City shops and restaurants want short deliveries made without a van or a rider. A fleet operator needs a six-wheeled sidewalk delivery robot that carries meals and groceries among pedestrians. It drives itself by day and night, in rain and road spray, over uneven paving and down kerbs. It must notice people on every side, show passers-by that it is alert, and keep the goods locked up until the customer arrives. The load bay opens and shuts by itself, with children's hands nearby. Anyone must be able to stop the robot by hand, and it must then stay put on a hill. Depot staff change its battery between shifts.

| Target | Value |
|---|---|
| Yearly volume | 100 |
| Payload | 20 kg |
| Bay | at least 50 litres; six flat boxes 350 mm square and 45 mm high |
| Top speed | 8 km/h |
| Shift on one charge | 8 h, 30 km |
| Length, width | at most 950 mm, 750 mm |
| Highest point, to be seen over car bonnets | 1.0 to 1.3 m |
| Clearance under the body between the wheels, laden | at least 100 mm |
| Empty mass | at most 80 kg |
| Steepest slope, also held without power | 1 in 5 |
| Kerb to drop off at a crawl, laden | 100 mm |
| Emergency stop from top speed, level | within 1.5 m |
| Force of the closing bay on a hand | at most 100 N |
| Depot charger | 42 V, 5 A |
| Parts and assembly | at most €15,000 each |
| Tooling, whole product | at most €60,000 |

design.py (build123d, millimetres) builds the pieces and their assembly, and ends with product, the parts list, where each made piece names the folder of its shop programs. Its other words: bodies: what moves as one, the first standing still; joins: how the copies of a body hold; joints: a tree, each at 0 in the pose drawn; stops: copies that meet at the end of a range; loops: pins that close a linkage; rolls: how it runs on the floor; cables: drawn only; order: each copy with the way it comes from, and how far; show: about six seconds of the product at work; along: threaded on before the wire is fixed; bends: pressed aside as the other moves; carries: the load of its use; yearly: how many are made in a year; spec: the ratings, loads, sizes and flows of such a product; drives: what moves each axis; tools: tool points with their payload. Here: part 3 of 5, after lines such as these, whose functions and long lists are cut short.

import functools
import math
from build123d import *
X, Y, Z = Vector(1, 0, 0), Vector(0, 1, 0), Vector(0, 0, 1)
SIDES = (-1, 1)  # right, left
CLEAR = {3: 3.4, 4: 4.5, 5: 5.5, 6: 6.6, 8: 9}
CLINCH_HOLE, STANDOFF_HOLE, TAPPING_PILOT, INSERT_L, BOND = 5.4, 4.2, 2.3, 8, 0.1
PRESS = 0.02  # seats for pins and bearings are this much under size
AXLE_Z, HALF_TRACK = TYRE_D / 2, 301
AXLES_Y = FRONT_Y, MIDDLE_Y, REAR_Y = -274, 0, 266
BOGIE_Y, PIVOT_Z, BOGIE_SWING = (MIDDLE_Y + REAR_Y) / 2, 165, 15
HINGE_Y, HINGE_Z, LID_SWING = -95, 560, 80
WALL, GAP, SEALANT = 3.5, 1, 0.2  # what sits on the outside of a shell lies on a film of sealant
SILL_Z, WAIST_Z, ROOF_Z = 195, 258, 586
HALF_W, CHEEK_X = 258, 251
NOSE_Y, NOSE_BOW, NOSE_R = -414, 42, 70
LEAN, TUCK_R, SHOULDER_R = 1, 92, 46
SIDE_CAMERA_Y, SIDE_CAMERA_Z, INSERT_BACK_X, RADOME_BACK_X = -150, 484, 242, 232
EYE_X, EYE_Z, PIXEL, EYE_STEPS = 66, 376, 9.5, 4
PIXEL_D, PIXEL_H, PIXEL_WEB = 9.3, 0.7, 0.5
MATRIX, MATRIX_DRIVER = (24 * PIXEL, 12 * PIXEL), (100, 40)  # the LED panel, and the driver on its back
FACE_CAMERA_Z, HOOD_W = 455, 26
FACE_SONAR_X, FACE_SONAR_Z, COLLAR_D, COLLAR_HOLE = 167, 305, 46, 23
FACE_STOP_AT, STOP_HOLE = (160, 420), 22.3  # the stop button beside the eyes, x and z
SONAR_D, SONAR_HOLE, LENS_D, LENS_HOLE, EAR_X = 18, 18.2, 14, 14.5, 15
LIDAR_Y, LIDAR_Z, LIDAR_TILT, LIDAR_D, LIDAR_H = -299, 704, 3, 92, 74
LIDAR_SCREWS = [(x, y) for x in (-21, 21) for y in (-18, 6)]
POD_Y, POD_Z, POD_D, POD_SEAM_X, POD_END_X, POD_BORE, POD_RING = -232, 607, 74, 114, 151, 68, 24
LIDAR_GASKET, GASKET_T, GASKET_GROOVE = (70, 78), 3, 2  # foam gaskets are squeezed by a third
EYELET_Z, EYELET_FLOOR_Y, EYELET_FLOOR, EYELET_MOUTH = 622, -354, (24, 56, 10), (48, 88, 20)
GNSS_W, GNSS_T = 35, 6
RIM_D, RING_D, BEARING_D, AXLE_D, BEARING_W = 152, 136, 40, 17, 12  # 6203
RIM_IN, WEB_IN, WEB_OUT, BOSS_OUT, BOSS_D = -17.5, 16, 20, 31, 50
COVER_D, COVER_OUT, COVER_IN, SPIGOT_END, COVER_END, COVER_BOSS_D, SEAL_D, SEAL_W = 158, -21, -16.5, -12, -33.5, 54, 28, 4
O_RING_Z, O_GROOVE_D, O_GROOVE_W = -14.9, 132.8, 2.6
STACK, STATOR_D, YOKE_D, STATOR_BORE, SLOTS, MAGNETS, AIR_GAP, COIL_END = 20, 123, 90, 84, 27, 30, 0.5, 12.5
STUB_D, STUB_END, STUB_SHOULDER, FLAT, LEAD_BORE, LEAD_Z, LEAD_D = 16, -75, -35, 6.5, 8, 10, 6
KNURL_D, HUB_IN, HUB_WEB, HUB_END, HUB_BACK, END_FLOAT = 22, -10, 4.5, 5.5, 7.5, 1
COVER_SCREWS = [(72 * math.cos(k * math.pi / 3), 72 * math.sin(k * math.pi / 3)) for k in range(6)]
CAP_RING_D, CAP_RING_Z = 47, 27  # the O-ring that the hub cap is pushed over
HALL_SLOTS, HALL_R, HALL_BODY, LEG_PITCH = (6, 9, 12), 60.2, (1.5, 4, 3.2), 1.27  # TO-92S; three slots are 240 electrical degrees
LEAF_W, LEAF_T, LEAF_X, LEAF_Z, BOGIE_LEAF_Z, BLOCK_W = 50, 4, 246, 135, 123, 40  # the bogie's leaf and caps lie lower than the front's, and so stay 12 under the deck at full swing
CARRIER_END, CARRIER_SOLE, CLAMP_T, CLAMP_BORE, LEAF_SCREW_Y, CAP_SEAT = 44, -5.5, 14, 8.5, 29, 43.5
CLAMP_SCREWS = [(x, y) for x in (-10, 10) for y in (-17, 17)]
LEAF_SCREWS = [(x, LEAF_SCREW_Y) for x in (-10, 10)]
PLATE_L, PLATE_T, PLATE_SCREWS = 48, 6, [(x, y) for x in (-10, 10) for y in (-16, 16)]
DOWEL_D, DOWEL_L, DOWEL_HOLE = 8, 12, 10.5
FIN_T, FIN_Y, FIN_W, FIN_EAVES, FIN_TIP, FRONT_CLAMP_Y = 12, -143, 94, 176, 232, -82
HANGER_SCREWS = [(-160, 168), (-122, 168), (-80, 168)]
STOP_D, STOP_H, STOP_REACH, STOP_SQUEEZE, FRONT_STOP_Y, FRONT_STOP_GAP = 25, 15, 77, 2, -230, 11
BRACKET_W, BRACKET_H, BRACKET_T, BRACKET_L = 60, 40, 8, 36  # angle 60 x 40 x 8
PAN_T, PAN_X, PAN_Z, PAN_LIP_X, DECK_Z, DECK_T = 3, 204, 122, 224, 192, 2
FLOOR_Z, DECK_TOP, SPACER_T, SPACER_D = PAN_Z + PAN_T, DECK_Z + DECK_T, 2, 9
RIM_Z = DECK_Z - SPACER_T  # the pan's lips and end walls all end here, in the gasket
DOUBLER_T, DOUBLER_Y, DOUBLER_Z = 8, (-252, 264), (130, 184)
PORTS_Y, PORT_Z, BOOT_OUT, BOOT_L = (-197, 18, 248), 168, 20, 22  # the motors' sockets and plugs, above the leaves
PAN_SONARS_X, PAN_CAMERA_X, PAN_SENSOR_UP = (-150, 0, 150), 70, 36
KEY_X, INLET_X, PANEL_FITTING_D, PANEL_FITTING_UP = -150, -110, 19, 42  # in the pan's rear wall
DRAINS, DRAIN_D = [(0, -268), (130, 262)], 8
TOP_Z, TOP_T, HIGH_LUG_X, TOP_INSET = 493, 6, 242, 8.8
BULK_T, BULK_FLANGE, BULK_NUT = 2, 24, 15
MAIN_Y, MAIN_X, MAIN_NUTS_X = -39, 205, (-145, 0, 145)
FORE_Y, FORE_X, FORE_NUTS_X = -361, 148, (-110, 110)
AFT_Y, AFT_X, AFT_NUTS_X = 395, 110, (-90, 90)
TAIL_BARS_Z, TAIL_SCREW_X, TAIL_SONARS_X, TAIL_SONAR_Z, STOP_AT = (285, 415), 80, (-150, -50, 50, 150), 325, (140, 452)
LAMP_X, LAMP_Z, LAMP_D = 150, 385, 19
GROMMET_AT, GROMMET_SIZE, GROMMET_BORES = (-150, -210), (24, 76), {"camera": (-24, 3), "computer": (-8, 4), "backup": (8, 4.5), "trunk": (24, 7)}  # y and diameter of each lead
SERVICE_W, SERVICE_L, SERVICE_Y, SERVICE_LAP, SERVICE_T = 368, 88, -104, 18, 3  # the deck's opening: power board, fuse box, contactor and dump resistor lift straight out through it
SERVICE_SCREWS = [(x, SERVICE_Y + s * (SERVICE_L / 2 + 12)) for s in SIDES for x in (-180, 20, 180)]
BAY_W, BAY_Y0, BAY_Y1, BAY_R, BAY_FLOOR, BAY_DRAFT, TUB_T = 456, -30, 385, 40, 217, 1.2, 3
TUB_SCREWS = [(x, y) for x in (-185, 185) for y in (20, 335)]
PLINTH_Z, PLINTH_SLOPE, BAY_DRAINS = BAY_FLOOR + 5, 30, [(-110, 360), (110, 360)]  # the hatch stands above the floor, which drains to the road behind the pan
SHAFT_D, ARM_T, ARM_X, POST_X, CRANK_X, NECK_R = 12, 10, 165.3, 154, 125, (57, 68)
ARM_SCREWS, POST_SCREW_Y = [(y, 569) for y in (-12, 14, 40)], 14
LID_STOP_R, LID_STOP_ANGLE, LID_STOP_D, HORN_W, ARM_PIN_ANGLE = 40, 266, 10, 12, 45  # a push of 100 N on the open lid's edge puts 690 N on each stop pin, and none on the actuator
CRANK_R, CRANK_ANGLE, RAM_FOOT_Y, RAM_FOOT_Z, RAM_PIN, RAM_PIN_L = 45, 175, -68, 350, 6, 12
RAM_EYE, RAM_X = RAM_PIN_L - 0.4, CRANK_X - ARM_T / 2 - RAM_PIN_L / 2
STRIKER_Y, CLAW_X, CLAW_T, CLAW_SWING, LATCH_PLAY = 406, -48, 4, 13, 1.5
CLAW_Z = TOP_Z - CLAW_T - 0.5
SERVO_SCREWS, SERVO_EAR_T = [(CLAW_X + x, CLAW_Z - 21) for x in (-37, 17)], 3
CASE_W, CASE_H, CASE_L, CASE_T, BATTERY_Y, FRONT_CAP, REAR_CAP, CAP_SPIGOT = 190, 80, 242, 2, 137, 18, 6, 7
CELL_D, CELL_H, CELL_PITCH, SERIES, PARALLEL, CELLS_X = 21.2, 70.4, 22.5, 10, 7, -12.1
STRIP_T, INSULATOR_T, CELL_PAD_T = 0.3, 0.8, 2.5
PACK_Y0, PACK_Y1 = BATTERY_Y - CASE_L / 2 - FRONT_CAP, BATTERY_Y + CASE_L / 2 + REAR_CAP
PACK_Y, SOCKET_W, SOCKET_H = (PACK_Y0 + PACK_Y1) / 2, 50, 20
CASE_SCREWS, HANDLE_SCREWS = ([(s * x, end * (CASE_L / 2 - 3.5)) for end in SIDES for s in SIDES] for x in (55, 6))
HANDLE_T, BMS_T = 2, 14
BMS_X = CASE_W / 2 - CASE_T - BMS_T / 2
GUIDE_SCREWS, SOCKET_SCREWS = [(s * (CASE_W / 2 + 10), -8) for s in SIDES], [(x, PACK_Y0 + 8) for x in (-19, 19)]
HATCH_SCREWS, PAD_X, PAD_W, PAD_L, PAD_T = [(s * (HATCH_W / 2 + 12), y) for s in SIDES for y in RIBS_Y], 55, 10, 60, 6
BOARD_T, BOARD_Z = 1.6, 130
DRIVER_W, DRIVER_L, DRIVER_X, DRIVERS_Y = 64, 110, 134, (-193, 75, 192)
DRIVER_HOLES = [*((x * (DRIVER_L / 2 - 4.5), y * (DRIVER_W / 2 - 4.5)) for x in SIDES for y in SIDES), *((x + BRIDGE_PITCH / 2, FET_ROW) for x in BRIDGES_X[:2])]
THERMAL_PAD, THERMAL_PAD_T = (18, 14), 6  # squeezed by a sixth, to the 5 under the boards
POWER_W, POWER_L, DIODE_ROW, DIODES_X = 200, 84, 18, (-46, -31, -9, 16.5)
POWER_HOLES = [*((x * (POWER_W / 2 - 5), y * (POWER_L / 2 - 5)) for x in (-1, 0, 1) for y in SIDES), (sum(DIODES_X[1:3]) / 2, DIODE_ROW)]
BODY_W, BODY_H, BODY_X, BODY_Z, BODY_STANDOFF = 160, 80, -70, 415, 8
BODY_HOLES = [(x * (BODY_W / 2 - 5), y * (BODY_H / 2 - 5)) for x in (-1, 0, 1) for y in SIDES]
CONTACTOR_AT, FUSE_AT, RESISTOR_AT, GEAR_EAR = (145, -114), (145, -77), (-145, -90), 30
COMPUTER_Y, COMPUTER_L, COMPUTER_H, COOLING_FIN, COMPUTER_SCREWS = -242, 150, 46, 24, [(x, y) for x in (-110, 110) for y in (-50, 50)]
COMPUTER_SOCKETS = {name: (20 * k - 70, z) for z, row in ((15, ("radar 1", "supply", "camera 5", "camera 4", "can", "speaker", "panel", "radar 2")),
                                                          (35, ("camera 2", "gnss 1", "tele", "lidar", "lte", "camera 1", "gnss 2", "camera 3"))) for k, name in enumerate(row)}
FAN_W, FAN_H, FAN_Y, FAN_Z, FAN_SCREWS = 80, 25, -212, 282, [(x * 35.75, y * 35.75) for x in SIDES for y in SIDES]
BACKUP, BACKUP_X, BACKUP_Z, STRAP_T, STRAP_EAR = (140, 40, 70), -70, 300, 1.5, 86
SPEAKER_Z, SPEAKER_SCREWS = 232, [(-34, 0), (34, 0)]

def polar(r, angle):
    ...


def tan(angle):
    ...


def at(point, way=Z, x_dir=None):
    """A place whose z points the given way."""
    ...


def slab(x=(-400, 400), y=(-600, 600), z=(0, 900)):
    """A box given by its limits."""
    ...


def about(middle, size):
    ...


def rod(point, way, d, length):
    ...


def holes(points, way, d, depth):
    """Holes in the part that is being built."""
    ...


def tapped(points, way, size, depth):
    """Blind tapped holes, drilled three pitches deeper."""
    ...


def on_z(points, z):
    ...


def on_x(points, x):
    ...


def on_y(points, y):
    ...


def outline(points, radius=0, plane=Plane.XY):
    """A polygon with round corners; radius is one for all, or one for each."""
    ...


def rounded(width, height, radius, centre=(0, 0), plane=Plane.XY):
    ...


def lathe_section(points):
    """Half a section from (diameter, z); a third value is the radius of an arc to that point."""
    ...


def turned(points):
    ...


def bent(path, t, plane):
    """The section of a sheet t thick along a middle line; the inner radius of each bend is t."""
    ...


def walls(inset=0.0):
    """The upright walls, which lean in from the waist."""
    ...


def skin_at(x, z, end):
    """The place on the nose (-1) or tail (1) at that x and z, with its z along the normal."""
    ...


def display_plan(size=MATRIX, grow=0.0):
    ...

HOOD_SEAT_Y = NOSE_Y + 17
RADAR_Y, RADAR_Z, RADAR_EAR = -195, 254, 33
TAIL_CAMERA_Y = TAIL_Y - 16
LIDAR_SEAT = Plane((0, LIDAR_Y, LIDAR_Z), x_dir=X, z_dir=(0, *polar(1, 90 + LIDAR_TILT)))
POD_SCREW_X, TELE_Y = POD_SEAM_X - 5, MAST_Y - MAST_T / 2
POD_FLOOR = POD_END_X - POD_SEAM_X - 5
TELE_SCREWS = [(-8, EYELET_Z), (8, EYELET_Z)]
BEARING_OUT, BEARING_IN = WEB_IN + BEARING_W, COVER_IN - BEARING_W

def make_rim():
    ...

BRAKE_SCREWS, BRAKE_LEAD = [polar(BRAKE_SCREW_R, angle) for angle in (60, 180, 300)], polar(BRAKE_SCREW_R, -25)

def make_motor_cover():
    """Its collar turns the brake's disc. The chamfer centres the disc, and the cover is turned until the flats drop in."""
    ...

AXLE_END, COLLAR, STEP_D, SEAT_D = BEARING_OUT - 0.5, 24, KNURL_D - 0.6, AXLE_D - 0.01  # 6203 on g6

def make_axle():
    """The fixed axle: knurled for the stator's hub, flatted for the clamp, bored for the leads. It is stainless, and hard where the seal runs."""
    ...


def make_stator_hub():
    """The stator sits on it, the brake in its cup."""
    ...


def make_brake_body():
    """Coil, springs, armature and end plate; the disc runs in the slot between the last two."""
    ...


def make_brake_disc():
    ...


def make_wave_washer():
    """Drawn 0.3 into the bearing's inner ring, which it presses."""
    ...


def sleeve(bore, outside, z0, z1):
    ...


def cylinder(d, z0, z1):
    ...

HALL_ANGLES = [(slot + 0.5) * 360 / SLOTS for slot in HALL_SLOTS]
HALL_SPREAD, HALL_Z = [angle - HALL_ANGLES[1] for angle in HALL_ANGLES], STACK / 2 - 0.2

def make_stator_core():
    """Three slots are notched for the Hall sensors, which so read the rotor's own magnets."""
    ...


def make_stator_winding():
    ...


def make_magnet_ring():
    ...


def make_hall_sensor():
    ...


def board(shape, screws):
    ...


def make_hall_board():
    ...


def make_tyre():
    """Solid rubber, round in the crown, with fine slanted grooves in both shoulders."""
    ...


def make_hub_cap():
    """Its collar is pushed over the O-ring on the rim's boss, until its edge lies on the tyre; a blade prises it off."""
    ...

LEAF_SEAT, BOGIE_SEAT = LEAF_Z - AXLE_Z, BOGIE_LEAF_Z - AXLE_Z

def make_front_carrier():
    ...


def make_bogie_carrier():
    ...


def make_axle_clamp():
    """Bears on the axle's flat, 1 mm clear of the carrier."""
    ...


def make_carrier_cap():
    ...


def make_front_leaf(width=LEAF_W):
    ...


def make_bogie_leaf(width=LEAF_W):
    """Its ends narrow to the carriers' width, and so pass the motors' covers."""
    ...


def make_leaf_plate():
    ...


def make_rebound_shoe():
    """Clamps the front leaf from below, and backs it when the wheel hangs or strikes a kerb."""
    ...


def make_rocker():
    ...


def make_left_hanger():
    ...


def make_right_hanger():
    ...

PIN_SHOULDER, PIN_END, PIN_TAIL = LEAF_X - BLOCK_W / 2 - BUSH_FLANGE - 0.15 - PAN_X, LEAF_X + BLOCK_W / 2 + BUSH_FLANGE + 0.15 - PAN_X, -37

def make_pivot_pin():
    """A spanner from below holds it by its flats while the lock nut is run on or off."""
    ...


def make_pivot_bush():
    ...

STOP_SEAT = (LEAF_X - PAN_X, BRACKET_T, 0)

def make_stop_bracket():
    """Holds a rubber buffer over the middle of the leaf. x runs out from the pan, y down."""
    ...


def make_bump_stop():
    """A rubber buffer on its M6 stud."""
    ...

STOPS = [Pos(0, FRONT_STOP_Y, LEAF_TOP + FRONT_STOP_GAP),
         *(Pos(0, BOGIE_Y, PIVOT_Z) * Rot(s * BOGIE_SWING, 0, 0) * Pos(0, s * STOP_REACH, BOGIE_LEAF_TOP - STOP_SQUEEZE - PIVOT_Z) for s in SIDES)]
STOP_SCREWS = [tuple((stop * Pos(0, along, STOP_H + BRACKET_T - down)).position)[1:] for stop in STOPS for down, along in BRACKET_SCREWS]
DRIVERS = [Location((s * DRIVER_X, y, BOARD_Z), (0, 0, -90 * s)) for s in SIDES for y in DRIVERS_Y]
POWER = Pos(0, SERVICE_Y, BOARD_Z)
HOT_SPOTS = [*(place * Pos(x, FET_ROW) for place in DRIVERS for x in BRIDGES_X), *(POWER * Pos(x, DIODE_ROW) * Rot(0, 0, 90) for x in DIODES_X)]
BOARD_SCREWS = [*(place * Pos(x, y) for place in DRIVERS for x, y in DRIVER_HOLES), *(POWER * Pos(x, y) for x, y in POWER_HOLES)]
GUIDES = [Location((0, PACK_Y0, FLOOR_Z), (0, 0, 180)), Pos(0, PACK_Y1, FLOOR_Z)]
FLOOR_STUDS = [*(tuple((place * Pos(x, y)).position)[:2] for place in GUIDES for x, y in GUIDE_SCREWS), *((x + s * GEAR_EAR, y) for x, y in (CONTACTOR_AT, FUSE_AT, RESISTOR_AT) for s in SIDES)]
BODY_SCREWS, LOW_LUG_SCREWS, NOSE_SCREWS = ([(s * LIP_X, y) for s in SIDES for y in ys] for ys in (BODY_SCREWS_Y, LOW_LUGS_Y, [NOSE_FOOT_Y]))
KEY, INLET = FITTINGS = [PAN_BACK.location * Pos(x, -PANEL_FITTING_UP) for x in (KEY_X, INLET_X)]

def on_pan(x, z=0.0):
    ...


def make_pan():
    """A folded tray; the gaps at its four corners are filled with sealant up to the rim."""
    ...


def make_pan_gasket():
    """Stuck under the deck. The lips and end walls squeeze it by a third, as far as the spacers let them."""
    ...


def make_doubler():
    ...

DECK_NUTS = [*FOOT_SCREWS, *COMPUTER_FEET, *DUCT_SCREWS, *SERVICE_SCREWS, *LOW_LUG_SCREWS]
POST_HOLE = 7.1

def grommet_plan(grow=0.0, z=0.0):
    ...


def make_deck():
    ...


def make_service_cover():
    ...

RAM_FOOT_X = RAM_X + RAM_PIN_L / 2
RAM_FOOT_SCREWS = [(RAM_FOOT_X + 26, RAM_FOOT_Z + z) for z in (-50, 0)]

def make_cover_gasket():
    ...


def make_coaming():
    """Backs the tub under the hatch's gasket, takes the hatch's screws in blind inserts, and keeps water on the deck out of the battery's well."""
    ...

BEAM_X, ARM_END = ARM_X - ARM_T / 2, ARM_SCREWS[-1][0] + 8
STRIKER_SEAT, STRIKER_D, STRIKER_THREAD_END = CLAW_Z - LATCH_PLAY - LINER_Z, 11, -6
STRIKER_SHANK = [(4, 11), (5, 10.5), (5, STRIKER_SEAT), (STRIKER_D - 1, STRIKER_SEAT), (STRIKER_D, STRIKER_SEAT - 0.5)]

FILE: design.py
STRIKER_NOSE = [(4, STRIKER_SEAT - 5), (STRIKER_D, STRIKER_SEAT - 2.5)]


def make_striker():
    """Screwed in or out by up to 2 to set the latch's play, and locked by its nut."""
    with BuildPart() as striker:
        revolve(lathe_section([(0, STRIKER_SHANK[0][1]), *STRIKER_SHANK, *STRIKER_NOSE[::-1], (0, STRIKER_NOSE[0][1])]), Axis.Z)
    return striker.part


def make_claw():
    """Swings over the striker's head once the actuator has shut the lid. Pulled up, it bears on the top plate and spares the servo."""
    reach = -CLAW_X
    fork = [(-5, -3), (-3.5, -1), (-3.5, 3.5), (3.5, 3.5), (3.5, -1), (5, -3), (8, -3), (8, 3), (3, 7)]
    with BuildPart() as claw:
        extrude(outline([(-7, -7), (8, -7), (reach - 14, -3), *((reach + x, y) for x, y in fork), (-7, 7)], [6, 10, 10, 1, 2, 3, 3, 2, 1, 1, 4, 4, 6]), CLAW_T)
        add(servo_spline(), mode=Mode.SUBTRACT)
    return claw.part


def servo_spline(less=0.0):
    """The servo's output, 6 with a flat."""
    return rod((0, 0, 0), Z, 6 - less, CLAW_T - less) - slab((2.2 - less / 2, 5), (-5, 5), (-1, 9))


SHAFT_END, PIN_HOLE, HUB_R = ARM_X + ARM_T / 2 + 3, 4, 12
ARM_PIN_WAY, LID_STOP = Vector(polar(1, ARM_PIN_ANGLE)), polar(LID_STOP_R, LID_STOP_ANGLE)


def make_hinge_shaft():
    with BuildPart() as shaft:
        add(rod((0, 0, -SHAFT_END), Z, SHAFT_D - 0.05, 2 * SHAFT_END))
        chamfer(shaft.edges().filter_by(GeomType.CIRCLE), 0.7)
        holes([Z * s * ARM_X - ARM_PIN_WAY * SHAFT_D for s in SIDES], ARM_PIN_WAY, PIN_HOLE - PRESS, 2 * SHAFT_D)
        holes([(0, -SHAFT_D, CRANK_X)], Y, PIN_HOLE - PRESS, 2 * SHAFT_D)
    return shaft.part


def make_hinge_arm():
    """A swan neck that swings out round the cowl's edge, and a horn that meets the stop pin when the lid is open. x runs aft from the shaft, y up."""
    (inner, outer), spoke = NECK_R, -77
    horn = LID_STOP_ANGLE - LID_SWING - math.degrees(math.asin((LID_STOP_D + HORN_W) / 2 / LID_STOP_R))
    with BuildPart() as arm:
        with BuildSketch():
            Circle(outer)
            Circle(inner, mode=Mode.SUBTRACT)
            Polygon((0, 0), polar(120, spoke), (140, 0), polar(120, 8), align=None, mode=Mode.INTERSECT)
            Circle(HUB_R)
            with Locations(Rot(0, 0, spoke) * Pos((inner + outer) / 4, 0)):
                SlotCenterToCenter((inner + outer) / 2, outer - inner - 0.4)
            with Locations(Rot(0, 0, horn) * Pos(LID_STOP_R / 2, 0)):
                SlotCenterToCenter(LID_STOP_R, HORN_W)
            add(outline([(inner - 1, 3), (ARM_END - HINGE_Y, 3), (ARM_END - HINGE_Y, 16), (inner - 1, 16)], [0, 4, 4, 4]))
        extrude(amount=ARM_T / 2, both=True)
        holes([(0, 0, -ARM_T)], Z, SHAFT_D, 2 * ARM_T)
        holes([(y - HINGE_Y, z - HINGE_Z, -ARM_T) for y, z in ARM_SCREWS], Z, CLEAR[4], 2 * ARM_T)
        holes([-ARM_PIN_WAY * HUB_R], ARM_PIN_WAY, PIN_HOLE - PRESS, 2 * HUB_R)
    return arm.part


def make_crank():
    with BuildPart() as crank:
        with BuildSketch():
            Circle(HUB_R)
            with Locations(Rot(0, 0, CRANK_ANGLE) * Pos(CRANK_R / 2, 0)):
                SlotCenterToCenter(CRANK_R, 15)
        extrude(amount=ARM_T / 2, both=True)
        holes([(0, 0, -ARM_T)], Z, SHAFT_D, 2 * ARM_T)
        holes([(*polar(CRANK_R, CRANK_ANGLE), -ARM_T)], Z, 5, 2 * ARM_T)
        holes([(0, -HUB_R, 0)], Y, PIN_HOLE - PRESS, 2 * HUB_R)
    return crank.part


POST_SOLE = TOP_Z + TOP_T - HINGE_Z


def make_hinge_post():
    with BuildPart() as post:
        extrude(outline([(-22, POST_SOLE), (22, POST_SOLE), (22, POST_SOLE + 24), (12, 13), (-12, 13), (-22, POST_SOLE + 24)], [1, 1, 10, 11, 11, 10]), ARM_T / 2, both=True)
        holes([(0, 0, -ARM_T)], Z, SHAFT_D + 2, 2 * ARM_T)
        holes([(*LID_STOP, -ARM_T)], Z, LID_STOP_D - PRESS, 2 * ARM_T)
        tapped([(s * POST_SCREW_Y, POST_SOLE, 0) for s in SIDES], Y, 5, 14)
    return post.part


RAM_FOOT_T = 5


def make_actuator_foot():
    face, x = MAIN_Y - BULK_T / 2 - RAM_FOOT_T / 2, RAM_FOOT_X + RAM_FOOT_T / 2
    with BuildPart() as foot:
        extrude(bent([(x, RAM_FOOT_Y - 10), (x, face), (RAM_FOOT_SCREWS[0][0] + 10, face)], RAM_FOOT_T, Plane.XY.offset(RAM_FOOT_Z + 9)), RAM_FOOT_Z - RAM_FOOT_SCREWS[0][1] + 18, dir=-Z)
        holes(on_y(RAM_FOOT_SCREWS, MAIN_Y), -Y, CLEAR[4], 8)
        holes([(RAM_FOOT_X, RAM_FOOT_Y, RAM_FOOT_Z)], X, 5, RAM_FOOT_T)
    return foot.part


def crank_pin(opening=0.0):
    y, z = polar(CRANK_R, CRANK_ANGLE + opening)
    return Vector(RAM_X, HINGE_Y + y, HINGE_Z + z)


RAM_FOOT = Vector(RAM_X, RAM_FOOT_Y, RAM_FOOT_Z)
RAM_L, RAM_WAY = (crank_pin() - RAM_FOOT).length, (crank_pin() - RAM_FOOT).normalized()
RAM_STROKE = RAM_L - (crank_pin(LID_SWING) - RAM_FOOT).length
RAM_FLOOR, RAM_SPARE = 47, 3  # with the lid on its stop pins, the rod is still this far off the floor of its bore


def make_actuator_case():
    with BuildPart() as case:
        add(slab(about(0, RAM_EYE), (-8, 8), (-8, 16)))
        extrude(rounded(66, 34, 14, (-16, 0), Plane.XY.offset(16)), 28)
        add([rod((0, 0, 44), Z, 22, 104), rod((-32, 0, 44), Z, 30, 62)])
        holes([(0, 0, RAM_FLOOR)], Z, 14.1, RAM_L)
        holes([(-RAM_EYE, 0, 0)], X, RAM_PIN + 0.05, 2 * RAM_EYE)
    return case.part


def make_actuator_rod():
    foot = RAM_FLOOR + RAM_SPARE + RAM_STROKE
    with BuildPart() as piece:
        add(rod((0, 0, foot), Z, 14, RAM_L - foot + 7))
        add([slab((s * RAM_EYE / 2, s * 10), (-9, 9), (RAM_L - 60, RAM_L + 9)) for s in SIDES], mode=Mode.SUBTRACT)
        holes([(-RAM_EYE, 0, RAM_L)], X, RAM_PIN + 0.05, 2 * RAM_EYE)
    return piece.part


# ================================================================ battery
def make_battery_case():
    with BuildPart() as case:
        extrude(rounded(CASE_W, CASE_H, 4, (0, CASE_H / 2), Plane.XZ), CASE_L / 2, both=True)
        extrude(rounded(CASE_W - 2 * CASE_T, CASE_H - 2 * CASE_T, 4 - CASE_T, (0, CASE_H / 2), Plane.XZ), CASE_L, both=True, mode=Mode.SUBTRACT)
        holes(on_z([*CASE_SCREWS, *HANDLE_SCREWS], CASE_H), -Z, 3.2, CASE_T)
    return case.part


def battery_cap(end, thick):
    mouth = Plane.XZ.offset(-end * CASE_L / 2)
    with BuildPart() as cap:
        extrude(rounded(CASE_W, CASE_H, 4, (0, CASE_H / 2), mouth), thick, dir=Y * end)
        extrude(rounded(CASE_W - 2 * CASE_T - 0.2, CASE_H - 2 * CASE_T - 0.2, 2, (0, CASE_H / 2), mouth), CAP_SPIGOT, dir=-Y * end)
        extrude(rounded(CASE_W - 14, CASE_H - 26, 4, (0, CASE_H / 2 - 4), mouth), CAP_SPIGOT, dir=-Y * end, mode=Mode.SUBTRACT)
        holes([(x, y, CASE_H) for x, y in [*CASE_SCREWS, *HANDLE_SCREWS] if y * end > 0], -Z, TAPPING_PILOT, 13)
    return cap.part


def make_battery_rear_cap():
    return battery_cap(1, REAR_CAP)


def make_battery_front_cap():
    """Cored out, with the pocket for the socket."""
    front = PACK_Y0 - BATTERY_Y
    with BuildPart() as cap:
        add(battery_cap(-1, FRONT_CAP))
        add(slab(about(0, SOCKET_W + 2), (front, front + 16), (0, SOCKET_H)), mode=Mode.SUBTRACT)
        add(slab(about(0, SOCKET_W + 0.2), (front, front + 15), (0, 2 * SOCKET_H)), mode=Mode.SUBTRACT)
        add([slab(about(0, 110), (front, front + 14), (48, 66)), *(slab((s * 32, s * (CASE_W / 2 - 6)), (front, front + 14), (6, 42)) for s in SIDES)], mode=Mode.SUBTRACT)
        holes([(0, front, 30)], Y, 14, FRONT_CAP + 1)
    return cap.part


CELLS = [(CELLS_X + (k - (PARALLEL - 1) / 2) * CELL_PITCH, (row - (SERIES - 1) / 2) * CELL_PITCH) for row in range(SERIES) for k in range(PARALLEL)]
CELL_Z, END_ROW = (CASE_H - CELL_H) / 2, (SERIES - 1) / 2 * CELL_PITCH


HOLDER_W, HOLDER_L, STRIP_L, STRIP_Z0 = PARALLEL * CELL_PITCH + 4, SERIES * CELL_PITCH + 1, PARALLEL * CELL_PITCH - 4, CELL_Z - STRIP_T
TAB_X = CELLS_X + HOLDER_W / 2 + 5


def make_cell_holder():
    """It stands round the cells' ends, on a rim that clears the bus strips. Strips and cells lie on the insulating plate, and that on foam."""
    with BuildPart() as holder:
        add(slab(about(CELLS_X, HOLDER_W), about(0, HOLDER_L), (STRIP_Z0, CELL_Z + 8)))
        add(slab(about(CELLS_X, HOLDER_W - 5), about(0, HOLDER_L - 3), (0, CELL_Z)), mode=Mode.SUBTRACT)
        add([slab((CELLS_X, CASE_W), about(s * END_ROW, CELL_PITCH - 5), (0, CELL_Z)) for s in SIDES], mode=Mode.SUBTRACT)  # ways out for the end strips
        holes(on_z(CELLS, CELL_Z), Z, CELL_D, 8)
    return holder.part


def block(x, y, z):
    with BuildPart() as piece:
        add(slab(x, y, z))
    return piece.part


def make_battery_guide():
    """One for each end of the battery, with a lead-in."""
    half, (x, y) = CASE_W / 2 + 0.4, GUIDE_SCREWS[1]
    with BuildPart() as guide:
        add([slab((-half - 4, half + 4), (-24, 4.4), (0, 46)), slab(about(0, 2 * x + 12), about(y, 14), (0, 4))])
        loft([rounded(2 * (half + grow), 100 + 2 * grow, 1, (0, -49.6), Plane.XY.offset(z)) for z, grow in ((0, 0), (38, 0), (46, 2.5))], ruled=True, mode=Mode.SUBTRACT)
        add(slab((-60, 60), (-10, 10), (5, 50)), mode=Mode.SUBTRACT)
        holes(on_z(GUIDE_SCREWS, 0), Z, CLEAR[4], 4)
    return guide.part


def make_battery_handle():
    with BuildPart() as handle:
        extrude(rounded(25, CASE_L + 8, 5), HANDLE_T)
        holes(on_z(HANDLE_SCREWS, 0), Z, 3.2, HANDLE_T)
    return handle.part

def make_backup_battery():
    w, d, h = BACKUP
    with BuildPart() as battery:
        extrude(rounded(w, d, 6, (0, -d / 2)), h / 2, both=True)
        fillet(battery.faces().filter_by(Axis.Z).edges(), 2)
    return battery.part


def make_backup_strap():
    """A hat with a tab above and below, which shuts the battery in."""
    (w, d, h), t = BACKUP, STRAP_T
    tab = [(-d / 2, h / 2 + t / 2 + 0.1), (-d - t / 2, h / 2 + t / 2 + 0.1)]
    half = [(STRAP_EAR + 8, -t / 2), (w / 2 + t / 2 + 0.1, -t / 2), (w / 2 + t / 2 + 0.1, -d - t / 2)]
    with BuildPart() as strap:
        extrude(bent([*half, *((-x, y) for x, y in half[::-1])], t, Plane.XY), 18, both=True)
        extrude(bent([*tab, *((y, -z) for y, z in tab[::-1])], t, Plane.YZ), 20, both=True)
        holes([(s * STRAP_EAR, 0, 0) for s in SIDES], -Y, CLEAR[4], t)
    return strap.part


def make_driver_board():
    return board(rounded(DRIVER_L, DRIVER_W, 3), DRIVER_HOLES)


def make_power_board():
    return board(rounded(POWER_W, POWER_L, 3), POWER_HOLES)


def make_body_board():
    return board(rounded(BODY_W, BODY_H, 3), BODY_HOLES)


def make_thermal_pad():
    """Soft gap filler, drawn at its free thickness, 1 into the board that presses it."""
    with BuildPart() as pad:
        extrude(rounded(*THERMAL_PAD, 1), THERMAL_PAD_T)
    return pad.part


# ================================================================ bought parts
def hexagon(across, z0, z1):
    return Solid.extrude(outline([polar(across / math.sqrt(3), 60 * k) for k in range(6)], plane=Plane.XY.offset(z0)), Z * (z1 - z0))


@functools.cache
def make_screw(name):
    standard, size = name.split()
    d, length = map(float, size.lstrip("M").split("x"))
    with BuildPart() as screw:
        if standard == "ISO4762":
            w, top = {3: 5.5, 4: 7, 5: 8.5, 8: 13}[d], d
            head = [(d, 0), (w, 0), (w, 0.9 * d), (w - 0.2 * d, d)]
        elif standard == "ISO10642":
            top, head = 0, [(d, -0.62 * d), (2.24 * d, 0)]
        else:
            w, top = {2.9: 5.5, 3: 5.7, 4: 7.6, 5: 9.5, 8: 14}[d], 2.4 if standard == "TAPPING" else 0.55 * d
            head = [(d, 0), (w, 0), (w, 0.15 * top), (0.7 * d, top, -0.7 * w)]
        revolve(lathe_section([(0, -length), (0.8 * d, -length), (d, 0.1 * d - length), *head, (0, top)]), Axis.Z)
        add(hexagon(0.55 * d, top - 0.35 * d, top + 1), mode=Mode.SUBTRACT)
    return screw.part


def make_nut(d, across, height):
    with BuildPart() as nut:
        add(hexagon(across, 0, height))
        holes([(0, 0, 0)], Z, d, height)
    return nut.part


def make_lock_nut(d, across, height, overall):
    """ISO 10511."""
    with BuildPart() as nut:
        add([hexagon(across, 0, height), Solid.make_cone(0.47 * across, 0.4 * across, overall - height, Plane.XY.offset(height))])
        holes([(0, 0, 0)], Z, d, overall)
    return nut.part


def make_shoulder_screw(d, length, thread, thread_l, head_d, head_h):
    """ISO 7379; the shoulder stands on z = 0."""
    with BuildPart() as screw:
        revolve(lathe_section([(0, -thread_l), (thread, -thread_l), (thread, 0), (d, 0), (d, length), (head_d, length), (head_d, length + head_h), (0, length + head_h)]), Axis.Z)
        add(hexagon(d / 2, length + 0.2 * d, length + d), mode=Mode.SUBTRACT)
    return screw.part


def make_dowel(d, length):
    return turned([(0, 0), (0.8 * d, 0), (d, 0.1 * d), (d, length - 0.1 * d), (0.8 * d, length), (0, length)])


def make_o_ring(bore):
    with BuildPart() as ring:
        Torus(bore / 2 + 1, 1)
    return ring.part


def make_motor_socket():
    """It screws into the doubler from inside, M16 x 1.5."""
    with BuildPart() as socket:
        revolve(lathe_section([(12, -DOUBLER_T), (16, -DOUBLER_T), (16, 0), (15, 0), (15, 16), (13, 18), (0, 18), (0, 2), (12, 2)]), Axis.Z)
        add(hexagon(19, 0, 3.5) - rod((0, 0, 0), Z, 12, 2))
    return socket.part


def make_motor_plug():
    """Angled; its coupling ring screws into the socket."""
    with BuildPart() as plug:
        revolve(lathe_section([(0, 1), (11, 1), (12, 0.5), (12, -DOUBLER_T), (15, -DOUBLER_T), (15, -16), (13, -16), (13, -BOOT_OUT - 4.5), (11, -BOOT_OUT - 5.5), (0, -BOOT_OUT - 5.5)]), Axis.Z)
        add(rod((0, 0, -BOOT_OUT), X, 9, BOOT_L))
    return plug.part


def make_camera():
    """Its ears seat on z = 0, and it looks along z."""
    with BuildPart() as camera:
        extrude(rounded(38, 22, 4), -2.5)
        extrude(rounded(22, 22, 3), -17)
        revolve(lathe_section([(0, 0), (LENS_D, 0), (LENS_D, 9), (LENS_D - 2, 9), (0, 11.5, -9)]), Axis.Z)
        holes([(s * EAR_X, 0, 0) for s in SIDES], -Z, CLEAR[3], 2.5)
    return camera.part


def make_tele_camera():
    length = TELE_Y - EYELET_FLOOR_Y - 15
    with BuildPart() as camera:
        extrude(rounded(26, 26, 3), 22)
        add(rod((0, 0, 22), Z, 17, length - 22))
        holes([(x, 0, 0) for x, _ in TELE_SCREWS], Z, 3, 6)
    return camera.part


def make_sonar():
    return turned([(0, -22), (8, -22), (8, -16), (SONAR_D, -16), (SONAR_D, 0), (21, 0), (20, 1.5), (15.5, 1.5), (15, 1), (0, 1)])


def eared(size, ear, hole, ear_t=3.0):
    """A box that stands on two ears."""
    with BuildPart() as piece:
        extrude(rounded(size[0], size[1], 3), size[2])
        extrude(rounded(2 * ear + 10, 14, 4), ear_t)
        holes([(s * ear, 0, 0) for s in SIDES], Z, hole, ear_t)
    return piece.part


def make_radar():
    with BuildPart() as radar:
        add(eared((52, 20, 8), RADAR_EAR, CLEAR[3], 2.5))
        extrude(rounded(52, 20, 3), -13)
    return radar.part


def make_contactor():
    with BuildPart() as contactor:
        add(eared((44, 40, 40), GEAR_EAR, CLEAR[4]))
        add([rod((s * 12, 0, 40), Z, 8, 8) for s in SIDES])
    return contactor.part


def make_speaker():
    with BuildPart() as speaker:
        extrude(rounded(78, 56, 14), 2.5)
        revolve(lathe_section([(0, 2.5), (52, 2.5), (34, 14), (34, 24), (0, 24)]), Axis.Z)
        add(Solid.make_cone(24, 9, 8), mode=Mode.SUBTRACT)
        holes(on_z(SPEAKER_SCREWS, 0), Z, CLEAR[3], 2.5)
    return speaker.part


def make_computer():
    with BuildPart() as computer:
        extrude(rounded(236, 130, 6), 3)
        extrude(rounded(200, COMPUTER_L, 4), COMPUTER_H)
        add([slab(about(x, 2), (-70, 66), (COMPUTER_H, COMPUTER_H + COOLING_FIN)) for x in range(-88, 89, 8)])
        add([rod((x, COMPUTER_L / 2, z), Y, 12, 6) for x, z in COMPUTER_SOCKETS.values()])
        holes(on_z(COMPUTER_SCREWS, 0), Z, CLEAR[4], 3)
    return computer.part


def make_fan():
    with BuildPart() as fan:
        extrude(rounded(FAN_W, FAN_W, 4), 3)
        add(rod((0, 0, 0), Z, FAN_W - 1, FAN_H))
        holes([(0, 0, 0)], Z, FAN_W - 4, FAN_H)
        add([rod((0, 0, 2), Z, 32, FAN_H - 2), *(slab((0, FAN_W / 2 - 1), about(0, 4), (FAN_H - 2, FAN_H)).rotate(Axis.Z, 90 * k) for k in range(4))])
        add([slab((14, FAN_W / 2 - 4), about(0, 18), about(0, 1.2)).rotate(Axis.X, 40).moved(Rot(0, 0, k * 360 / 7) * Pos(0, 0, 11)) for k in range(7)])
        holes(on_z(FAN_SCREWS, 0), Z, CLEAR[3], 3)
    return fan.part


def panel_fitting(head_d, head_h):
    d = PANEL_FITTING_D
    return turned([(0, -26), (15, -26), (15, -14), (d, -14), (d, 0), (head_d, 0), (head_d, head_h - 1), (head_d - 2, head_h), (0, head_h)])


def make_key_switch():
    with BuildPart() as switch:
        add(panel_fitting(23, 3))
        add(slab(about(0, 2), about(0, 8), (-10, 3)), mode=Mode.SUBTRACT)
    return switch.part


def make_gnss_antenna():
    with BuildPart() as antenna:
        extrude(rounded(GNSS_W, GNSS_W, 2), GNSS_T / 2, both=True)
        extrude(rounded(25, 25, 3), GNSS_T / 2 + 4)
    return antenna.part


def make_led_panel():
    """A pliant matrix of 24 x 12 pixels, potted in smoked silicone, which shows any picture."""
    with BuildPart() as panel:
        extrude(display_plan(), 30, dir=-Y)
        add(walls(WALL), mode=Mode.SUBTRACT)
        extrude(display_plan(MATRIX_DRIVER), 30, dir=-Y)
        add(walls(), mode=Mode.INTERSECT)
    return panel.part


BOW_R = (CHEEK_X ** 2 + NOSE_BOW ** 2) / (2 * NOSE_BOW)


def make_eye_lenses():
    """The LED panel's own pixels, as they are lit for one eye: a stepped triangle of 40 low domes on a thin web, two rows to the step. The unlit ones are left flat"""
    bow = lambda z, out: (2 * (BOW_R + out - (z - WAIST_Z) * tan(LEAN)), z)
    low, high = about(EYE_Z, MATRIX[1])
    web = Solid.revolve(lathe_section([bow(low, 0), bow(low, PIXEL_WEB), bow(high, PIXEL_WEB), bow(high, 0)]).face().rotate(Axis.Z, -95), 10, Axis.Z)
    dome = turned([(0, 0), (PIXEL_D, 0), (0, PIXEL_H, -(PIXEL_D ** 2 / 4 + PIXEL_H ** 2) / (2 * PIXEL_H))])
    steps = [(2 * (EYE_STEPS - k), EYE_Z + (2 * k + 1 - EYE_STEPS) * PIXEL) for k in range(EYE_STEPS)]
    pixels = [((k - (columns - 1) / 2) * PIXEL, row) for columns, z in steps for row in about(z, PIXEL) for k in range(columns)]
    with BuildPart() as lenses:
        with BuildSketch(Plane.XZ.offset(BOW_R - 10)):
            for columns, z in steps:
                with Locations((0, z)):
                    RectangleRounded(columns * PIXEL, 2 * PIXEL, 2)
        extrude(amount=20)
        add(web, mode=Mode.INTERSECT)
        add([Rot(0, 0, math.degrees(x / r)) * Pos(0, -r, z) * Rot(90 - LEAN, 0, 0) * dome for x, z in pixels for r in [bow(z, PIXEL_WEB - 0.1)[0] / 2]])
    return lenses.part


def make_servo():
    back = AFT_Y + BULK_T / 2 - STRIKER_Y
    with BuildPart() as servo:
        add([slab((-30, 10), (back, 10), (-38, -3)), slab((-43, 23), (back, back + SERVO_EAR_T), (-29, -13))])
        holes([(0, 0, -3)], -Z, 8.05, 10)
        holes([(x - CLAW_X, back, z - CLAW_Z) for x, z in SERVO_SCREWS], Y, CLEAR[4], SERVO_EAR_T)
    return servo.part


def make_servo_output():
    with BuildPart() as output:
        add([rod((0, 0, -13), Z, 8, 13), servo_spline(0.1)])
        holes([(0, 0, CLAW_T)], -Z, 3, 9)
    return output.part


def make_lidar_base():
    with BuildPart() as base:
        revolve(lathe_section([(0, 0), (LIDAR_D - 2, 0), (LIDAR_D - 2, 10), (12, 10), (12, LIDAR_H - 8), (0, LIDAR_H - 8)]), Axis.Z)
        holes(on_z(LIDAR_SCREWS, 0), Z, 4, 8.5)
    return base.part


def make_lidar_rotor():
    with BuildPart() as rotor:
        revolve(lathe_section([(12.05, 10.1), (76, 10.1), (76, 20), (30, 20), (30, LIDAR_H - 8.1), (12.05, LIDAR_H - 8.1)]), Axis.Z)
        add([slab((-26, 26), (-26, -12), (20, 60)), slab((-24, 24), (14, 28), (20, 60))])  # optics and counterweight
        add([rod((s * 12, -26, 42), -Y, 20, 6) for s in SIDES])
    return rotor.part


CONTACTS = [*((s * 9, 0, 6) for s in SIDES), *((x, y, 1.5) for x in (-2, 2) for y in (-3, 3))]  # x, y and diameter: power, then CAN and the pilot loop


def make_battery_plug():
    """The half with the pins stands on the pan."""
    with BuildPart() as plug:
        add(slab(about(0, SOCKET_W), (-7, 7), (0, SOCKET_H)))
        add([rod((x, y, SOCKET_H), Z, d, 10 if d > 2 else 6) for x, y, d in CONTACTS])
        holes([(x, 0, 0) for x, _ in SOCKET_SCREWS], Z, 4, 9)
    return plug.part


def make_battery_socket():
    """The pack's contacts lie sunk in it, and are dead until the short pilot pins close their loop."""
    with BuildPart() as socket:
        add(slab(about(0, SOCKET_W), (-7, 7), (SOCKET_H, 2 * SOCKET_H)))
        add([rod((x, y, SOCKET_H), Z, d, 11) for x, y, d in CONTACTS], mode=Mode.SUBTRACT)
    return socket.part


def make_grommet():
    """Lines the deck's opening, with a bore for each lead."""
    with BuildPart() as grommet:
        extrude(grommet_plan(3, DECK_TOP), 4)
        extrude(grommet_plan(0, DECK_Z - 2), 6)
        for y, d in GROMMET_BORES.values():
            holes([(GROMMET_AT[0], GROMMET_AT[1] + y, DECK_Z - 2)], Z, d, 8)
    return grommet.part


# ================================================================ places
WHEELS = [(s, y) for s in SIDES for y in AXLES_Y]
HUBS = [at((s * HALF_TRACK, y, AXLE_Z), X * s, -Z) for s, y in WHEELS]
CARRIERS = [Location((s * LEAF_X, y, AXLE_Z), (0, 0, 180 * (y < BOGIE_Y))) for s, y in WHEELS]
CAPS = [place * Pos(0, 0, 0 if y == FRONT_Y else BOGIE_SEAT - LEAF_SEAT) for place, (_, y) in zip(CARRIERS, WHEELS)]
BEARINGS = [hub * Pos(0, 0, z) for hub in HUBS for z in (WEB_IN, BEARING_IN)]
PLATES = [Pos(s * LEAF_X, y, z - PLATE_T) for s in SIDES for y, z in ((FRONT_CLAMP_Y, LEAF_Z), (BOGIE_Y, BOGIE_LEAF_Z))]
HALLS = [hub * Rot(0, 0, HALL_ANGLES[1]) * Pos(0, 0, COIL_END + BOND + BOARD_T) * Rot(180, 0, 0) for hub in HUBS]
PINS = [at((s * PAN_X, BOGIE_Y, PIVOT_Z), X * s, Y) for s in SIDES]
DOUBLER_X = PAN_X - PAN_T - DOUBLER_T
BRACKETS = [stop * at((s * PAN_X, 0, STOP_H + BRACKET_T), Y * s, X * s) for s in SIDES for stop in STOPS]
BOOT_WAYS = (-Z, -Y, Y)
PORT_PLACES = [at((s * DOUBLER_X, y, PORT_Z), -X * s, way) for s in SIDES for y, way in zip(PORTS_Y, BOOT_WAYS)]
HINGE = at((0, HINGE_Y, HINGE_Z), X, Y)
RAM = at(RAM_FOOT, RAM_WAY, X.cross(RAM_WAY) * -1) * Rot(0, 0, -90)
PACK = Pos(0, BATTERY_Y, FLOOR_Z)
UPSIDE_DOWN = Pos(0, 0, CASE_H) * Rot(180, 0, 0)
on_skin = lambda x, z, end: skin_at(x, z, end).offset(SEALANT).location
COLLARS = [on_skin(s * FACE_SONAR_X, FACE_SONAR_Z, -1) for s in SIDES]
SONARS = [*(place * Pos(0, 0, 1.5) for place in COLLARS), *(on_pan(x) for x in PAN_SONARS_X), *(on_skin(x, TAIL_SONAR_Z, 1) for x in TAIL_SONARS_X)]
CAMERAS = [at((0, HOOD_SEAT_Y, FACE_CAMERA_Z), -Y, X), *(at((s * INSERT_BACK_X, SIDE_CAMERA_Y, SIDE_CAMERA_Z), X * s, Z) for s in SIDES), at((0, TAIL_CAMERA_Y, TAIL_BARS_Z[1]), Y, X), on_pan(PAN_CAMERA_X, -8)]
RADARS = [at((s * RADOME_BACK_X, RADAR_Y, RADAR_Z), -X * s, Y) for s in SIDES]
PODS = [at((s * POD_SEAM_X, POD_Y, POD_Z), X * s, Y) for s in SIDES]
LAMPS = [on_skin(s * LAMP_X, LAMP_Z, 1) for s in SIDES]
STOP_BUTTON, FACE_STOP = STOP_BUTTONS = [on_skin(*STOP_AT, 1), on_skin(*FACE_STOP_AT, -1)]
LIDAR = LIDAR_SEAT.location
FLIP = Rot(180, 0, 0)
CLAW = Pos(CLAW_X, STRIKER_Y, CLAW_Z)
MAIN_FACE, FORE_BACK, AFT_FACE = MAIN_Y - BULK_T / 2, FORE_Y + BULK_T / 2, AFT_Y - BULK_T / 2
ROOF_PLATE, SERVICE_Z = TOP_Z + TOP_T, DECK_TOP + SPACER_T
BODY = at((BODY_X, MAIN_FACE + BULK_T - BODY_STANDOFF, BODY_Z), -Y, X)
FAN, EYES = Pos(0, FAN_Y, FAN_Z), [Location((0, NOSE_Y + BOW_R, 0), (0, 0, s * math.degrees(EYE_X / BOW_R))) for s in SIDES]
GNSS_X = POD_SEAM_X + POD_FLOOR - GNSS_W / 2 - BOND


def pattern(places, points, z, turn=Location()):
    return [place * Pos(x, y, z) * turn for place in places for x, y in points]


def facing(points, way):
    return [at(p, way) for p in points]


if __name__ == "__main__":
    each = lambda shape, places: [place * shape for place in places]
    screws = lambda name, places: each(make_screw(name), places)
    clinch_nut = turned([(4, -0.9), (CLINCH_HOLE, -0.9), (CLINCH_HOLE, 0), (7.9, 0), (7.9, 2), (4, 2)])
    insert = sleeve(4, 5, -INSERT_L, 0)
    assembly = Compound(children=[
        Location() * make_pan(),  # Pan-1
        *each(turned([(0, 0), (4, 0), (4, 11.5), (3, 12), (0, 12)]), facing(on_z(FLOOR_STUDS, PAN_Z), Z)),  # Floor stud
        *each(sleeve(3, STANDOFF_HOLE, 0, 8), [*(p * Pos(0, 0, PAN_Z - BOARD_Z) for p in BOARD_SCREWS), *(on_pan(x) * FLIP for x in about(PAN_CAMERA_X, 2 * EAR_X))]),  # Pan standoff
        *each(turned([(3, -2), (13, -2), (13, 0), (DRAIN_D, 0), (DRAIN_D, PAN_T), (3, PAN_T)]), facing(on_z(DRAINS, PAN_Z), Z)),  # Drain
        KEY * make_key_switch(),  # Key switch-1
        INLET * panel_fitting(25, 10),  # Charge inlet-1
        *each(make_nut(PANEL_FITTING_D, 22, 3), [place * Pos(0, 0, -PAN_T) * FLIP for place in FITTINGS]),  # Panel nut
        *each(make_doubler(), [Pos(s * (DOUBLER_X + DOUBLER_T / 2), 0, 0) for s in SIDES]),  # Doubler
        *each(make_motor_socket(), PORT_PLACES),  # Motor socket
        *each(make_motor_plug(), PORT_PLACES),  # Motor plug
        *each(make_pivot_pin(), PINS),  # Pivot pin
        *each(sleeve(17, 30, 0, 3), [p * Pos(0, 0, DOUBLER_X - PAN_X) * FLIP for p in PINS]),  # Pin washer
        *each(make_lock_nut(16, 24, 14.8, 19.6), [p * Pos(0, 0, DOUBLER_X - PAN_X - 3) * FLIP for p in PINS]),  # Pin nut
        *each(sleeve(8.4, 28, 0, 2), [p * Pos(0, 0, PIN_END) for p in PINS]),  # End washer
        *screws("ISO7380 M8x16", [p * Pos(0, 0, PIN_END + 2) for p in PINS]),  # End screw
        *each(make_stop_bracket(), BRACKETS),  # Stop bracket
        *screws("ISO7380 M8x20", [at(p, X * s) for s in SIDES for p in on_x(STOP_SCREWS, s * (PAN_X + BRACKET_T))]),  # Stop bolt
        *each(make_bump_stop(), [p * at(STOP_SEAT, Y) for p in BRACKETS]),  # Bump stop
        Location() * make_right_hanger(),  # Right hanger-1
        Location() * make_left_hanger(),  # Left hanger-1
        *screws("ISO4762 M8x30", [at(p, -X * s) for s in SIDES for p in on_x(HANGER_SCREWS, s * DOUBLER_X)]),  # Hanger screw
        *each(make_rocker(), [Location((s * LEAF_X, BOGIE_Y, 0), (0, 0, 90 - 90 * s)) for s in SIDES]),  # Rocker
        *each(make_pivot_bush(), [at((s * (LEAF_X + k * BLOCK_W / 2), BOGIE_Y, PIVOT_Z), X * s * k) for s in SIDES for k in SIDES]),  # Pivot bush
        *each(make_dowel(DOWEL_D, DOWEL_L), [p * Pos(0, 0, PLATE_T) for p in PLATES]),  # Leaf dowel
        *each(make_front_leaf(), [Pos(s * LEAF_X, 0, LEAF_Z) for s in SIDES]),  # Front leaf
        *each(make_bogie_leaf(), [Pos(s * LEAF_X, BOGIE_Y, BOGIE_LEAF_Z) for s in SIDES]),  # Bogie leaf
        *each(make_rebound_shoe(), [Pos(s * LEAF_X, 0, 0) for s in SIDES]),  # Rebound shoe
        *each(make_leaf_plate(), PLATES[1::2]),  # Leaf plate
        *screws("ISO4762 M8x25", pattern(PLATES, PLATE_SCREWS, 0, FLIP)),  # Plate screw
        *each(make_front_carrier(), CARRIERS[::3]),  # Front carrier
        *each(make_bogie_carrier(), [*CARRIERS[1:3], *CARRIERS[4:]]),  # Bogie carrier
        *each(make_carrier_cap(), CAPS),  # Carrier cap
        *screws("ISO7380 M8x25", pattern(CAPS, LEAF_SCREWS, CAP_SEAT)),  # Leaf screw
        *each(make_axle_clamp(), CARRIERS),  # Axle clamp
        *screws("ISO4762 M8x20", pattern(CARRIERS, CLAMP_SCREWS, CLAMP_BORE - FLAT - CLAMP_T, FLIP)),  # Clamp screw
        *each(make_axle(), HUBS),  # Axle
        *each(sleeve(LEAD_D, LEAD_BORE, 3.5, 12), [hub * at((0, 0, LEAD_Z), X) for hub in HUBS]),  # Lead bush
        *each(make_stator_hub(), HUBS),  # Stator hub
        *each(make_stator_core(), HUBS),  # Stator core
        *each(make_stator_winding(), HUBS),  # Stator winding
        *each(make_brake_body(), HUBS),  # Brake body
        *each(make_brake_disc(), HUBS),  # Brake disc
        *screws("ISO7380 M3x8", pattern(HUBS, BRAKE_SCREWS, HUB_BACK)),  # Brake screw
        *each(make_hall_sensor(), [hub * Rot(0, 0, angle) * Pos(HALL_R, 0, HALL_Z) for hub in HUBS for angle in HALL_ANGLES]),  # Hall sensor
        *each(make_hall_board(), HALLS),  # Hall board
        *each(make_wave_washer(), [hub * Pos(0, 0, WEB_IN - END_FLOAT) for hub in HUBS]),  # Wave washer
        *each(sleeve(AXLE_D, 24.4, 0, BEARING_W), BEARINGS),  # Bearing inner ring
        *each(sleeve(24.5, BEARING_D, 0, BEARING_W), BEARINGS),  # Bearing outer ring
        *each(make_rim(), HUBS),  # Rim
        *each(make_magnet_ring(), HUBS),  # Magnet ring
        *each(make_motor_cover(), HUBS),  # Motor cover
        *each(make_o_ring(O_GROOVE_D), [hub * Pos(0, 0, O_RING_Z) for hub in HUBS]),  # O-ring
        *each(turned([(SEAT_D, 0), (SEAL_D, 0), (SEAL_D, SEAL_W), (25, SEAL_W), (25, 1.2), (19.5, 1.2), (19.5, 3), (SEAT_D, 3)]), [hub * Pos(0, 0, COVER_END) for hub in HUBS]),  # Axle seal
        *screws("ISO7380 M4x12", pattern(HUBS, COVER_SCREWS, COVER_OUT, FLIP)),  # Cover screw
        *each(make_tyre(), HUBS),  # Tyre
        *each(make_hub_cap(), HUBS),  # Hub cap
        *each(make_o_ring(CAP_RING_D), [hub * Pos(0, 0, CAP_RING_Z) for hub in HUBS]),  # Cap ring
        *each(make_thermal_pad(), [place * Pos(0, 0, FLOOR_Z - BOARD_Z) for place in HOT_SPOTS]),  # Thermal pad
        *each(make_driver_board(), DRIVERS),  # Driver board
        POWER * make_power_board(),  # Power board-1
        *screws("ISO7380 M3x6", [*(p * Pos(0, 0, BOARD_T) for p in BOARD_SCREWS), *pattern(CAMERAS[4:], [(-EAR_X, 0), (EAR_X, 0)], -2.5, FLIP)]),  # Board screw
        Pos(*CONTACTOR_AT, FLOOR_Z) * make_contactor(),  # Contactor-1
        Pos(*FUSE_AT, FLOOR_Z) * eared((46, 30, 24), GEAR_EAR, CLEAR[4]),  # Main fuse-1
        Pos(*RESISTOR_AT, FLOOR_Z) * eared((48, 46, 26), GEAR_EAR, CLEAR[4]),  # Dump resistor-1
        *each(make_battery_guide(), GUIDES),  # Battery guide
        *each(make_lock_nut(4, 7, 3.2, 5), [Pos(x, y, FLOOR_Z + (4 if k < 4 else 3)) for k, (x, y) in enumerate(FLOOR_STUDS)]),  # Floor nut
        Pos(0, SOCKET_SCREWS[0][1], FLOOR_Z) * make_battery_plug(),  # Battery plug-1
        *screws("ISO7380 M4x10", facing(on_z(SOCKET_SCREWS, PAN_Z), -Z)),  # Socket screw
        PACK * make_battery_case(),  # Battery case-1
        *each(make_cell_holder(), halves := [PACK, PACK * UPSIDE_DOWN]),  # Cell holder
        *each(cylinder(CELL_D, 0, CELL_H), pattern([PACK], CELLS, CELL_Z)),  # Cell
        *each(block(about(CELLS_X, STRIP_L), about(0, 2 * CELL_PITCH - 6), (STRIP_Z0, CELL_Z)), [PACK * (UPSIDE_DOWN if k % 2 else Location()) * Pos(0, k * CELL_PITCH, 0) for k in range(-4, 5)]),  # Bus strip
        *each(block((CELLS_X - STRIP_L / 2, TAB_X), about(0, CELL_PITCH - 6), (STRIP_Z0, CELL_Z)), [PACK * UPSIDE_DOWN * Pos(0, s * END_ROW, 0) for s in SIDES]),  # End strip
        *each(block((CELLS_X - HOLDER_W / 2, TAB_X + 2), about(0, HOLDER_L), (STRIP_Z0 - INSULATOR_T, STRIP_Z0)), halves),  # Cell insulator
        *each(block(about(0, 15), about(0, 200), (-CELL_PAD_T, 0)), pattern(halves, [(CELLS_X + s * 2 * CELL_PITCH, 0) for s in SIDES], STRIP_Z0 - INSULATOR_T)),  # Cell pad
        PACK * block(about(BMS_X, BMS_T), (-90, 60), (12, 68)),  # Battery management board-1
        PACK * make_battery_front_cap(),  # Battery front cap-1

        PACK * make_battery_rear_cap(),  # Battery rear cap-1
        *screws("TAPPING 2.9x9.5", pattern([PACK], CASE_SCREWS, CASE_H)),  # Case screw
        PACK * Pos(0, 0, CASE_H) * make_battery_handle(),  # Battery handle-1
        *screws("TAPPING 2.9x13", pattern([PACK], HANDLE_SCREWS, CASE_H + HANDLE_T)),  # Handle screw
        Pos(0, SOCKET_SCREWS[0][1], FLOOR_Z) * make_battery_socket(),  # Battery socket-1
        Location() * make_deck(),  # Deck-1
        *each(clinch_nut, [*facing(on_z(DECK_NUTS, DECK_Z), -Z), *facing(on_z(BODY_SCREWS, DECK_TOP), Z)]),  # Deck nut
        *each(sleeve(4, POST_HOLE, 0, 22), facing(on_z(TUB_SCREWS, DECK_Z), Z)),  # Tub post
        Location() * make_grommet(),  # Grommet-1
        Pos(0, 0, DECK_Z - GASKET_T) * make_pan_gasket(),  # Pan gasket-1
        *each(sleeve(4.3, SPACER_D, 0, SPACER_T), facing([*on_z([*BODY_SCREWS, *NOSE_SCREWS], RIM_Z), *on_z(SERVICE_SCREWS, DECK_TOP), *on_z(HATCH_SCREWS, PLINTH_Z)], Z)),  # Gasket spacer
        Pos(0, 0, DECK_TOP) * make_cover_gasket(),  # Cover gasket-1
        Pos(0, 0, SERVICE_Z) * make_service_cover(),  # Service cover-1
        *screws("ISO7380 M4x10", facing(on_z(SERVICE_SCREWS, SERVICE_Z + SERVICE_T), Z)),  # Service screw
        Pos(0, 0, DECK_TOP) * make_coaming(),  # Coaming-1
        *each(insert, facing(on_z(HATCH_SCREWS, PLINTH_Z - TUB_T), Z)),  # Hatch insert
        *screws("TAPPING 2.9x13", facing(on_z(HATCH_SCREWS, DECK_Z), -Z)),  # Coaming screw
        *screws("ISO7380 M4x10", facing(on_z(BODY_SCREWS, RIM_Z - PAN_T), -Z)),  # Body screw
